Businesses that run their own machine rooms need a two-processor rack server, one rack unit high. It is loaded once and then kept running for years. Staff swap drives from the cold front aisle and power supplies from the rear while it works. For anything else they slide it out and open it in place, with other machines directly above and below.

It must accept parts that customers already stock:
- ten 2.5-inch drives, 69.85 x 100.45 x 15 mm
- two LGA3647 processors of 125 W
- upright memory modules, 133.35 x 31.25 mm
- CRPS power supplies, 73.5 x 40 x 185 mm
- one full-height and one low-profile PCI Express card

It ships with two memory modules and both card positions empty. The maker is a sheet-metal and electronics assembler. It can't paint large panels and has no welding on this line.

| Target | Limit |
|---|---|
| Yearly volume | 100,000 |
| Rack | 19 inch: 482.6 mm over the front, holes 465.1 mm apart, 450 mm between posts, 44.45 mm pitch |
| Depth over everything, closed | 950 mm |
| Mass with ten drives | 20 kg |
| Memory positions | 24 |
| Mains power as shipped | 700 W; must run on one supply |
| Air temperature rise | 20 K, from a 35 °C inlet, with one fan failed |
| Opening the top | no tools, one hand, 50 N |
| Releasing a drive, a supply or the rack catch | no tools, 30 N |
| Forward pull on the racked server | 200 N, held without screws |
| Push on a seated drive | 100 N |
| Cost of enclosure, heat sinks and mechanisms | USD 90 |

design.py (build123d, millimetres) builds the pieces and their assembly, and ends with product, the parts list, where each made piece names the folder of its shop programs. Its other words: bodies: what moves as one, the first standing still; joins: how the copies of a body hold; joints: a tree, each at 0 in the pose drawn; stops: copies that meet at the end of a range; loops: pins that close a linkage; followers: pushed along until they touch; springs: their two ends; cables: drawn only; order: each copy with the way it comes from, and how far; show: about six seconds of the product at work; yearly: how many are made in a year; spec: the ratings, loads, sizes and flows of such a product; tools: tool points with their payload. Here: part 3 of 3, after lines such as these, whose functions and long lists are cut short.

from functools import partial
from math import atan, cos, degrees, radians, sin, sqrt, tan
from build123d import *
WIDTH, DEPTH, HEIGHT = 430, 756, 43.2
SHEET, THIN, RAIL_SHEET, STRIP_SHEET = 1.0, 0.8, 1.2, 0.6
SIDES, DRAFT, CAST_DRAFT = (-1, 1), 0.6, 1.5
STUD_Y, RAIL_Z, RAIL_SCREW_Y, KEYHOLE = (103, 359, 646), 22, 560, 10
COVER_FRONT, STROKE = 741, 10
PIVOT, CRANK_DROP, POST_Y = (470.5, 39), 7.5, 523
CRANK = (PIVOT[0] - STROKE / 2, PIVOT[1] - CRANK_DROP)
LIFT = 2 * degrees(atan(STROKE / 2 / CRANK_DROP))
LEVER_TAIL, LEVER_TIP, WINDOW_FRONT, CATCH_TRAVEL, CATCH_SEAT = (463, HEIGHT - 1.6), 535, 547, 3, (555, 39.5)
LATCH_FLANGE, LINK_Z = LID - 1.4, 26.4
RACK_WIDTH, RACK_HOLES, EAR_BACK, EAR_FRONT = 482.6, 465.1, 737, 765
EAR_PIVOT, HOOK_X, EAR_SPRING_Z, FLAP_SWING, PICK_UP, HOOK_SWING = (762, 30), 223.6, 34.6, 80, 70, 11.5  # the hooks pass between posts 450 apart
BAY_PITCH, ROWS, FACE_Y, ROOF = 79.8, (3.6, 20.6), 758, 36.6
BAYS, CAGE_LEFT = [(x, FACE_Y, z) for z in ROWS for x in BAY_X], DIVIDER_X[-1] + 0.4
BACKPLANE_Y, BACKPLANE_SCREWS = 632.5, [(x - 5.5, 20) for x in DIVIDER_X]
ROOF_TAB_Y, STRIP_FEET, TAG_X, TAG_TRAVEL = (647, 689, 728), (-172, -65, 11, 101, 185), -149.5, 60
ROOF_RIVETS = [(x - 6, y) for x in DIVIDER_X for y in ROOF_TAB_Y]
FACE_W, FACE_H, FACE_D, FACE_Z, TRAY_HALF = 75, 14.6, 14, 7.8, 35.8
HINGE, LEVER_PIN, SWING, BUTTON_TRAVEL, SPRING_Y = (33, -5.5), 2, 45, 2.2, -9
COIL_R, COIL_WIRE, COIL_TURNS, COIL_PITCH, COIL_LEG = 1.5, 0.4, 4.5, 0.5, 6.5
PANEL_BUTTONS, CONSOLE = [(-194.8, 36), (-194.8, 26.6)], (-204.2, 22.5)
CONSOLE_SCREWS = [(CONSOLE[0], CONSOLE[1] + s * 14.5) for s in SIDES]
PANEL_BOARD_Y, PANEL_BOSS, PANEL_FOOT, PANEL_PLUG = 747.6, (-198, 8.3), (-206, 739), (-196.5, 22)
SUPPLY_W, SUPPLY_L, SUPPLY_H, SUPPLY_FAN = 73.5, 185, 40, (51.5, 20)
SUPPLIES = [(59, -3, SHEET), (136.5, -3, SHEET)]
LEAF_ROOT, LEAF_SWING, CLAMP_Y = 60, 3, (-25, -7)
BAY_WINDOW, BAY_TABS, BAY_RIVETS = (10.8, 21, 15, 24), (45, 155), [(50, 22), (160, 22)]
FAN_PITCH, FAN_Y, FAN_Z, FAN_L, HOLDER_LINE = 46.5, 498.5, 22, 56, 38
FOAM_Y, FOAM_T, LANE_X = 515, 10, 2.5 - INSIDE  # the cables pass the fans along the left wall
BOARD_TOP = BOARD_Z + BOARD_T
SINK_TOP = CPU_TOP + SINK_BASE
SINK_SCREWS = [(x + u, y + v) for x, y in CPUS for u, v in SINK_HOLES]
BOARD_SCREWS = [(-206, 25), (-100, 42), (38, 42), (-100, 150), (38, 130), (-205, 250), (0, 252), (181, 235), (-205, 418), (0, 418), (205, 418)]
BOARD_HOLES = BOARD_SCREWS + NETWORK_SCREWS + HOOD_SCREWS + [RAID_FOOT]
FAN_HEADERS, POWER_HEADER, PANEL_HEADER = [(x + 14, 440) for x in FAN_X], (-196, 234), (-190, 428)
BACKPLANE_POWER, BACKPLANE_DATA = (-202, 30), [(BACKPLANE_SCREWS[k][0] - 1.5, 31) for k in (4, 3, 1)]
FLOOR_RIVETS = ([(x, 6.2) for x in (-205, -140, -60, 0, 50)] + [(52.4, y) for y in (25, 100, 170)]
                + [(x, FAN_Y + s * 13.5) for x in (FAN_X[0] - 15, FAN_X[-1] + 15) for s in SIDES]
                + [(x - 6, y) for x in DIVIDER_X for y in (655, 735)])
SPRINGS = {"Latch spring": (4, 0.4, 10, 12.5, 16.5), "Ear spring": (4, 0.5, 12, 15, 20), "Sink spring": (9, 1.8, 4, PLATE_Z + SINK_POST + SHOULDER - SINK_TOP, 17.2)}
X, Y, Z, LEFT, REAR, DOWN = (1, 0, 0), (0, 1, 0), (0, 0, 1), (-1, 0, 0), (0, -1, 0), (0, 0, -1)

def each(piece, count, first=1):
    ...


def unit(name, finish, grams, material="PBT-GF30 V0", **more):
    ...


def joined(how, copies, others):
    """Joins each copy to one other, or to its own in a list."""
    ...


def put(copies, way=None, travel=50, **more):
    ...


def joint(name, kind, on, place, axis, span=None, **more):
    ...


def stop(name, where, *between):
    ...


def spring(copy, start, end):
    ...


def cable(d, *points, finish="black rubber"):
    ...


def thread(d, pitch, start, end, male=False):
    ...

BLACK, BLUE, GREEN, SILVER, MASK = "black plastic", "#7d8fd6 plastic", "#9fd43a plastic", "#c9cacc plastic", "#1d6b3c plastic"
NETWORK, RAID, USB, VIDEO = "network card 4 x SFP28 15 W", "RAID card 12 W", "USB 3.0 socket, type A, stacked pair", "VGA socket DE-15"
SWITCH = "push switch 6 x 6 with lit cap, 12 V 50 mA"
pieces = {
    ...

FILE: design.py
    "Chipset": unit("chipset BGA 12 W", MASK, 5, "FR4"), "Network controller": unit("network controller 2 x 10G BGA 8 W", MASK, 5, "FR4"),
    "Black memory slot": unit("DIMM slot DDR4 288, black", BLACK, 9), "Blue memory slot": unit("DIMM slot DDR4 288, blue", "#1c86c8 plastic", 9),
    "Memory module": unit("DIMM DDR4 32 GB 5 W", MASK, 20, "FR4"),
    "Network card": unit(NETWORK, MASK, 90, "FR4"), "Network ports": unit(NETWORK, "nickel", 40, "nickel silver", inside=BLACK),
    "RAID card": unit(RAID, MASK, 150, "FR4"), "RAID ejector": unit(RAID, BLUE, 3), "Boot carrier": unit("SD boot module 1 W", MASK, 20, "FR4"),
    "Network jack": unit("RJ45 jack, shielded", "nickel", 5, "brass C260", inside=BLACK),
    "USB socket": unit(USB, "nickel", 5, "brass C260", inside=BLACK), "USB tongue": unit(USB, "#1f48b0 plastic", 0.2),
    "VGA socket": unit(VIDEO, "nickel", 8, "steel"), "VGA insert": unit(VIDEO, "#1f38a8 plastic", 0.5),
    "Locator lamp": unit("locator lamp, blue LED 3.3 V, right angle", "#55585c plastic", 1),
    "Console socket": unit("console socket, 36 pins", "nickel", 6, "steel", inside=BLACK,
                           threads=[thread(2.5, 0.45, (x, FACE_Y - 1.5, z), (x, FACE_Y - 7, z)) for x, z in CONSOLE_SCREWS]),
    "Switch": unit(SWITCH, BLACK, 0.3), "Switch button": unit(SWITCH, "#e4e4e0 plastic", 0.2),
    "Supply socket": unit("card-edge power socket 2 x 25, 12 V 100 A", BLACK, 15), "Drive socket": unit("SAS receptacle SFF-8482", BLACK, 3),
    "Riser slot": unit("card-edge socket 2 x 130", BLACK, 12), "Card socket": unit("PCIe x16 socket", BLACK, 8),
    "Boot socket": unit("module socket 2 x 30 with end latches", BLACK, 3), "Mezzanine socket": unit("mezzanine socket 2 x 30", BLACK, 1), "Fan header": unit("fan connector, mated, 12 V 3 A", "white plastic", 1),
    "Power connector": unit("power connector 2 x 3, mated, 12 V 15 A", BLACK, 4), "Data connector": unit("mini-SAS HD connector, mated", BLACK, 5),
    "Panel connector": unit("panel connector 2 x 6, mated", BLACK, 1),
}

bodies = {"frame": [], "cover": ["Cover-1", "Latch housing-1", "Pivot pin-1", "Latch spring-11", *each("Cover pin", 8), *each("Long rivet", 2)],
          "cover lever": ["Latch lever-1", "Crank pin-1"], "link": ["Latch link-1"], "catch": ["Latch catch-1"], "tag": ["Asset tag-1"]}
# The cover lifts off only at the end of its stroke; until then its pins in the L-slots hold it down
joints = [joint("cover", "slide", "frame", (0, POST_Y, HEIGHT), REAR, (0, STROKE), after={"catch": CATCH_TRAVEL}, lifts_off=True),
          joint("cover lever", "hinge", "cover", (0, *PIVOT), X, (0, LIFT), after={"catch": CATCH_TRAVEL}, holds_by=["Latch catch-1", "Latch lever-1"]),
          joint("link", "hinge", "cover lever", (0, *CRANK), X),
          joint("catch", "slide", "cover", (0, *CATCH_SEAT), Y, (0, CATCH_TRAVEL)),
          joint("tag", "slide", "frame", (TAG_X, FACE_Y, 39), Y, (0, TAG_TRAVEL))]

stops = [stop("cover", 0, "Cover pin-1", "Tray-1"), stop("cover", STROKE, "Cover pin-1", "Tray-1"), *[stop("cover lever", a, "Latch lever-1", "Latch housing-1") for a in (0, LIFT)],
         stop("catch", 0, "Latch catch-1", "Latch housing-1"), stop("catch", CATCH_TRAVEL, "Latch catch-1", "Cover-1"),
         stop("tag", 0, "Asset tag-1", "Front strip-1"), stop("tag", TAG_TRAVEL, "Asset tag-1", "Cage roof-1")]
springs = [spring("Latch spring-11", ["catch", (0, *CATCH_SEAT)], ["cover", (0, CATCH_SEAT[0] + SPRINGS["Latch spring"][3], CATCH_SEAT[1])])]
springs += [spring(f"Sink spring-{n}", ["frame", (x, y, SINK_TOP)], ["frame", (x, y, SINK_TOP + SPRINGS["Sink spring"][3])]) for n, (x, y) in enumerate(SINK_SCREWS, 1)]

joins = [*joined("stake", each("Rivet", len(FLOOR_RIVETS + BAY_RIVETS)), "Tray-1"), *joined("stake", each("Short rivet", len(ROOF_RIVETS)), "Cage roof-1"),
         *joined("stake", each("Strip rivet", 2), "Front strip-1"), *joined("stake", each("Long rivet", 2), "Latch housing-1"),
         *joined("stake", each("Rail stud", 6), "Tray-1"), *joined("stake", each("Cover pin", 8), "Cover-1"),
         ["Guide pin-1", "Rear wall-1", "stake"], *joined("stake", each("Post rivet", 3), "Latch post-1"), *joined("stake", each("Earth nut", 2), "Rear wall-1"),
         # Standoffs and posts are clinched: the sheet flows into a groove under their heads
         *joined("press", each("Standoff", len(BOARD_HOLES) + 1), "Tray-1"), *joined("press", each("Card post", 4), "RAID cage-1"),
         *joined("press", each("Sink post", 8), sorted(each("Backplate", 2) * 4)),
         # The films are self-adhesive; they only place the backplates, whose load the sink screws carry
         *joined("glue", each("Backplate", 2), each("Plate film", 2)), *joined("glue", each("Plate film", 2), "Mainboard-1"), *joined("glue", ["Insulator-1", "Cable foam-1"], "Tray-1"),
         *joined("press", ["Pivot pin-1", "Crank pin-1", "Ear pin-1", "Ear pin-2"], ["Latch housing-1", "Latch lever-1", "Left ear-1", "Right ear-1"]),
         *joined("solder", each("Middle fins", 2), each("Sink base", 2)), *joined("solder", each("Side fins", 8), sorted(each("Sink base", 2) * 4)),
         # Modules and cards are plugged: sprung contacts grip them, and the slots' end latches, screws or the cover keep them in
         *joined("press", each("Memory module", 2), ["Blue memory slot-1", "Blue memory slot-7"]), ["Riser board-1", "Riser slot-1", "press"],
         *joined("press", ["Network card-1", "RAID card-1"], each("Mezzanine socket", 2)),
         ["RAID ejector-1", "RAID card-1", "press"],  # it swings on the bought card to lever it out
         ["Network ports-1", "Network card-1", "solder"], ["Boot carrier-1", "Boot socket-1", "snap"],
         *joined("snap", each("Fan holder", 7), each("Fan", 7)), *joined("rests", each("Fan holder", 7), "Fan bracket-1"),
         *joined("rests", each("Processor", 2), each("Processor socket", 2)),  # laid in, then pressed down by the sprung sink over a film of grease
         *joined("glue", each("Chip sink", 2), ["Chipset-1", "Network controller-1"]), ["Air baffle-1", "Tray-1", "rests"], ["Capacitor clip-1", "Air baffle-1", "snap"]]
MAINBOARD_PARTS = [*each("Network jack", 4), "Locator lamp-1", *each("Supply socket", 2), *each("Fan header", 7), *each("Mezzanine socket", 2), "Boot socket-1", "Riser slot-1",
                   "Power connector-1", "Panel connector-1", *each("Black memory slot", 12), *each("Blue memory slot", 12), *each("Processor socket", 2), "Chipset-1", "Network controller-1"]
joins += [*joined("solder", MAINBOARD_PARTS + ["USB socket-1", "VGA socket-1"], "Mainboard-1"), *joined("solder", each("Card socket", 2), "Riser board-1"),
          *joined("solder", [*each("Drive socket", 10), *each("Data connector", 3), "Power connector-2"], "Backplane-1"),
          *joined("solder", [*each("Switch", 2), "Console socket-1", "Panel connector-2"], "Panel board-1")]
groups, followers = [], []

for n, (x, y, z) in enumerate(BAYS, 1):
    carrier, lever_name, button_name, drive_screws = f"carrier {n}", f"lever {n}", f"button {n}", each("Drive screw", 4, 4 * n - 3)
    tray_, face_, lever_, button_, pipe_, pin_, drive_ = (f"{piece}-{n}" for piece in ("Drive tray", "Carrier face", "Carrier lever", "Carrier button", "Light pipe", "Lever pin", "Drive"))
    hinge_x, hinge_y, mid, rise = x + HINGE[0], y + HINGE[1], z + FACE_Z, COIL_TURNS * COIL_PITCH / 2
    bodies |= {carrier: [tray_, face_, pipe_, pin_, drive_, *drive_screws, *each("Tapping screw", 2, 2 * n - 1), f"Lever spring-{n}", f"Latch spring-{n}"],
               lever_name: [lever_], button_name: [button_]}
    joints += [joint(carrier, "slide", "frame", (x, y, mid), Y, (0, 125), comes_out=True, after={button_name: BUTTON_TRAVEL, lever_name: SWING}),
               joint(lever_name, "hinge", carrier, (hinge_x, hinge_y, mid), DOWN, (0, SWING), after={button_name: BUTTON_TRAVEL}, holds_by=[button_, lever_]),
               joint(button_name, "slide", carrier, (x - 13, y, mid), LEFT, (0, BUTTON_TRAVEL))]
    stops += [stop(carrier, 0, face_, f"Divider-{(n - 1) % 5}" if (n - 1) % 5 else "End divider-1"), stop(lever_name, SWING, lever_, face_), stop(button_name, 0, button_, face_), stop(button_name, BUTTON_TRAVEL, button_, face_)]
    springs += [spring(f"Latch spring-{n}", [button_name, (x - 13.5, y + SPRING_Y, mid)], [carrier, (x - 26, y + SPRING_Y, mid)]),
                spring(f"Lever spring-{n}", [carrier, (hinge_x - COIL_LEG, hinge_y - COIL_R, mid - rise)], [lever_name, (hinge_x - COIL_LEG, hinge_y + COIL_R, mid + rise)])]
    joins += [[pin_, face_, "press"], [pipe_, tray_, "stake"]]
    groups.append({"group": carrier, "steps": [
        put(face_), put(button_, REAR, 20), put(f"Latch spring-{n}", REAR, 20), put(f"Lever spring-{n}", X, 15), put(lever_, X, 20), put(pin_, Z, 20),
        {"group": f"drive tray {n}", "steps": [put(tray_), put(pipe_, LEFT, 10)]}, put(f"@drive tray {n}", REAR, 20), put(each("Tapping screw", 2, 2 * n - 1), REAR, 10),
        put(drive_, Z, 20), put(drive_screws[:2], LEFT, 8), put(drive_screws[2:], X, 8)]})

SUPPLY_PARTS = ("Supply", "Supply board", "Supply fan", "Mains inlet", "Supply handle", "Cord strap", "Cord clamp", "Supply rotor", "Supply latch", "Release tab")
for n, (x, y, z) in enumerate(SUPPLIES, 1):
    name, parts = f"supply {n}", [f"{piece}-{n}" for piece in SUPPLY_PARTS]
    bodies |= {name: parts[:-3], f"rotor {n}": parts[-3:-2], f"release {n}": parts[-2:]}
    joints += [joint(name, "slide", "frame", (x + SUPPLY_W / 2, y, z + SUPPLY_H / 2), REAR, (0, 200), comes_out=True, after={f"release {n}": LEAF_SWING}),
               joint(f"release {n}", "hinge", name, (x + 0.3, y + LEAF_ROOT, z + 18), Z, (0, LEAF_SWING), flexes=parts[-2]),
               joint(f"rotor {n}", "hinge", name, (x + SUPPLY_FAN[0], y + 10, z + SUPPLY_FAN[1]), Y)]
    stops += [stop(name, 0, parts[1], f"Supply socket-{n}"), stop(f"release {n}", LEAF_SWING, parts[-2], parts[0])]

for n, (s, hand) in enumerate(zip(SIDES, ("Left", "Right")), 1):
    flap, hook, ear_, latch_, hook_, x = f"{hand.lower()} flap", f"{hand.lower()} hook", f"{hand} ear-1", f"{hand} ear latch-1", f"Ear hook-{n}", s * HOOK_X
    bodies |= {flap: [latch_], hook: [hook_], f"switch {n}": [f"Switch button-{n}"]}
    joints += [joint(flap, "hinge", "frame", (s * RACK_HOLES / 2, *EAR_PIVOT), X, (0, FLAP_SWING), holds_by="hand"),  # let go, it falls shut
               joint(hook, "hinge", "frame", (x, *EAR_PIVOT), X, (0, HOOK_SWING)),
               joint(f"switch {n}", "slide", "frame", (PANEL_BUTTONS[n - 1][0], FACE_Y, PANEL_BUTTONS[n - 1][1]), REAR, (0, 0.4))]
    followers.append({"joint": hook, "between": [hook_, latch_], "toward": -1})
    stops += [stop(flap, 0, latch_, ear_), stop(flap, FLAP_SWING, latch_, ear_), stop(hook, 0, hook_, ear_)]
    springs.append(spring(f"Ear spring-{n}", ["frame", (x, EAR_BACK + 2, EAR_SPRING_Z)], [hook, (x, EAR_BACK + 2 + SPRINGS["Ear spring"][3], EAR_SPRING_Z)]))
    groups.append({"group": hand + " ear", "steps": [put(ear_), put(hook_, path=[(0, 0, -3.2), (0, 50, 0)]), put(f"Ear spring-{n}", path=[(s * 5, 0, -8), (0, 35, 0)]),
                                                     put(latch_, Y, 20), put(f"Ear pin-{n}", (s, 0, 0), 30)]})
    groups.append({"group": f"sink {n}", "steps": [put(f"Sink base-{n}"), put([f"Middle fins-{n}", *each("Side fins", 4, 4 * n - 3)], Z)]})
    groups.append({"group": f"backplate {n}", "steps": [put(f"Backplate-{n}"), put(each("Sink post", 4, 4 * n - 3), DOWN, 15), put(f"Plate film-{n}", Z, 15)]})

groups += [{"group": f"fan {n}", "steps": [put(f"Fan-{n}"), put(f"Fan holder-{n}", Z)]} for n in range(1, 8)]
groups += [{"group": name, "steps": steps} for name, steps in {
    "rear wall": [put("Rear wall-1"), put("Guide pin-1", REAR, 10), put(each("Earth nut", 2), REAR, 10)],
    "fan bracket": [put("Fan bracket-1"), put("Latch post-1", path=[(0, -11, 0), (40, 0, 0), (0, 0, 50)])],
    "drive cage": [put("Cage roof-1"), put(["End divider-1", *each("Divider", 5)], DOWN), put(each("Short rivet", len(ROOF_RIVETS)), DOWN, 5),
                   put("Asset tag-1", Z, 10), put("Front strip-1", Z, 10), put(each("Strip rivet", 2), DOWN, 5)],
    "panel board": [put("Panel board-1"), put(["Console socket-1", *each("Switch", 2), *each("Switch button", 2)], Y, 20), put("Panel connector-2", REAR, 10)],
    "control panel": [put("Control panel-1"), put("Lamp guide-1", REAR, 15), put("@panel board", REAR, 20), put("Tapping screw-23", REAR, 10), put(each("Console screw", 2), Y, 10)],
    "backplane": [put("Backplane-1"), put(each("Drive socket", 10), Y, 20), put([*each("Data connector", 3), "Power connector-2"], REAR, 25)],
    "mainboard": [put("Mainboard-1"), put(MAINBOARD_PARTS, Z), put(["USB socket-1", *each("USB tongue", 2)], Z), put(["VGA socket-1", "VGA insert-1"], Z),
                  put(["@backplate 1", "@backplate 2"], DOWN, 15), put(each("Chip sink", 2), Z), put(["Network card-1", "Network ports-1"], Z)],
    "RAID cage": [put("RAID cage-1"), put(each("Card post", 4), Z, 10), put("RAID tab-1", REAR, 15), put(each("Tapping screw", 2, 21), Y, 10),
                  put(["RAID card-1", "RAID ejector-1"], DOWN), put(each("Board screw", 4, 13), DOWN, 8)],
    "riser board": [put("Riser board-1"), put("Card socket-1", LEFT, 15), put("Card socket-2", X, 15)],
    "riser": [put("Riser cage-1"), put("Riser handle-1", REAR, 25), put(each("Short screw", 2, 9), REAR, 25),
              put("Full blank-1", path=[(0, 1.2, 0), (0, 0, -25)]), put("Short screw-11", LEFT, 8), put("Low blank-1", path=[(0, 1.2, 0), (0, 0, -25)]), put("Short screw-12", X, 8),
              put("@riser board", path=[(0, 0, -30)]), put(each("Short screw", 2, 7), X, 8)],
    "baffle": [put("Air baffle-1"), put("Capacitor clip-1", Z)],
    "lever and link": [put("Latch lever-1"), put("Latch link-1", DOWN, 10), put("Crank pin-1", X, 20)],
    "latch": [put("Latch housing-1"), put("@lever and link", Z, 25), put("Pivot pin-1", X, 40), put("Latch catch-1", Z, 10), put("Latch spring-11", Z, 10)],
    "cover": [put("Cover-1"), put(each("Cover pin", 4), X, 8), put(each("Cover pin", 4, 5), LEFT, 8), put("@latch", DOWN, 25), put(each("Long rivet", 2), Z, 8)]}.items()]

# Cover and carriers go in with their levers open, which are then pressed shut; the supplies' latches bend aside
order = [
    *groups, put("Tray-1"), put(each("Standoff", len(BOARD_HOLES) + 1), DOWN, 8), put(each("Rail stud", 3), LEFT, 8), put(each("Rail stud", 3, 4), X, 8),
    put(["@rear wall", "Supply divider-1", "@fan bracket"], Z), put("Supply bay-1", Z), put("@control panel", Z), put("Board screw-12", Z),
    put("@drive cage", Z), put(each("Rivet", len(FLOOR_RIVETS)) + each("Post rivet", 3), DOWN, 8), put(each("Rivet", 2, len(FLOOR_RIVETS) + 1), X, 8),
    put("@Left ear", LEFT), put(each("Side screw", 3), LEFT, 8), put("@Right ear", X), put(each("Side screw", 3, 4), X, 8),
    put("@backplane", path=[(0, -15, 0), (0, 0, 50)]), put(each("Short screw", 6), path=[(0, -30, 0), (0, 0, 50)]),
    put("Insulator-1", path=[(0, 0, 3), (0, 2, 0), (0, 0, 50)]), put("@mainboard", path=[(0, 18, 0), (0, 0, 50)]),
    put(each("Board screw", len(BOARD_SCREWS)) + each("Card screw", 2), Z), put("Socket hood-1", Z), put(each("Card screw", 2, 3), Z),
    put(each("Processor", 2), Z), put(["@sink 1", "@sink 2"], Z), put(each("Sink spring", 8), Z), put(each("Sink screw", 8), Z),
    put(each("Memory module", 2) + ["Boot carrier-1"], Z), put("@RAID cage", Z), put("Foot screw-1", Z), put("@riser", Z),
    put([f"@fan {n}" for n in range(1, 8)], Z), put("Cable foam-1", Z), put("@baffle", Z), put("@cover", path=[(0, -STROKE, 0), (0, 0, 30)]),
    put([f"@carrier {n}" for n in range(1, 11)], Y, 130), *[put([f"{piece}-{n}" for piece in SUPPLY_PARTS], REAR, 220) for n in (1, 2)],
    put("Left rail-1", path=[(0, -KEYHOLE, 0), (-20, 0, 0)]), put("Side screw-7", LEFT, 10),
    put("Right rail-1", path=[(0, -KEYHOLE, 0), (20, 0, 0)]), put("Side screw-8", X, 10)]

# Each fan's two rotors share four wires, and the power, panel and data cables are each drawn as one bundle
cables = [cable(1.2, [(x - 1 + k, FAN_Y - FAN_L / 2, FAN_Z - 14.8 + 1.1 * k), REAR], [(x + 1.5 * k, 455, 22), REAR], [(x + 2.5 * k - 3.8, y, BOARD_TOP + 9), DOWN], finish=f"{colour} rubber")
          for x, y in FAN_HEADERS for k, colour in enumerate(("black", "red", "yellow", "blue"))]
cables += [cable(5, [(*POWER_HEADER, BOARD_TOP + 16), Z], [(-206.5, 265, 29), Y], [(LANE_X, FOAM_Y, 29), Y], [(BACKPLANE_POWER[0], BACKPLANE_Y - 18, BACKPLANE_POWER[1]), Y]),
           cable(3, [(*PANEL_HEADER, BOARD_TOP + 6), Z], [(-198, 465, 9), Y], [(LANE_X, FOAM_Y - FOAM_T, 9), Y], [(LANE_X, 550, 9), Y], [(-208, 610, 20), Y], [(-208, 650, 20), Y],
                 [(PANEL_PLUG[0], PANEL_BOARD_Y - 7.6, PANEL_PLUG[1]), Y])]
cables += [cable(4, [(-191 + 8 * k, 204, 29), Y], [(-206.5, 258, 23 - 5 * k), Y], [(LANE_X, 530, 23 - 5 * k), Y], [(-175, 568 - 6 * k, 23 - 5 * k), X],
                 [(x - 30, 575, 23 - 5 * k), X], [(x, BACKPLANE_Y - 24, z), Y])
           for k, (x, z) in enumerate(BACKPLANE_DATA)]

product = {
    "name": "1U dual-socket rack server", "yearly": 100000,
    "pieces": pieces, "bodies": bodies, "joins": joins, "joints": joints, "stops": stops, "followers": followers, "springs": springs, "cables": cables, "order": order,
    "loops": [{"between": ["link", "frame"], "at": (0, POST_Y, LINK_Z + SHEET / 2), "axis": Z}],
    "show": [{"move": {"switch 1": 0.4}, "seconds": 0.3}, {"light": True, "seconds": 0.3}, {"move": {"switch 1": 0, "rotor 1": 720, "rotor 2": 720}, "seconds": 0.8, "steady": True},
             {"move": {"release 1": LEAF_SWING, "button 8": BUTTON_TRAVEL, "catch": CATCH_TRAVEL}, "seconds": 0.5}, {"move": {"lever 8": SWING, "cover lever": LIFT, "right flap": FLAP_SWING}, "seconds": 1},
             {"move": {"supply 1": 150, "carrier 8": 100}, "seconds": 1.5}, {"move": {"supply 1": 0, "carrier 8": 0}, "seconds": 1.2},
             {"move": {"lever 8": 0, "cover lever": 0, "right flap": 0}, "seconds": 0.8}, {"move": {"release 1": 0, "button 8": 0, "catch": 0}, "seconds": 0.3}],
    "spec": {"size": [RACK_WIDTH, None, HEIGHT], "grams": 17000, "volts": 230, "watts": 630,
             "mates": [["Right ear-1", "rack 19 1U"], ["Drive-1", "drive 2.5"], ["Supply-1", "CRPS"], ["Supply bay-1", "CRPS bay"], ["Mains inlet-1", "C14"],
                       ["Network jack-1", "RJ45 jack"], ["Network ports-1", "SFP cage"], ["Full blank-1", "PCIe bracket"], ["Memory module-1", "DIMM"], ["Fan-1", "fan 40"]],
             "swap": {"pull": REAR, "grip": "Supply handle-1", "release": "release 1", "tools": False},
             "air": {"in": Y, "watts": 630, "rise": 17, "inlet": 35}},
}
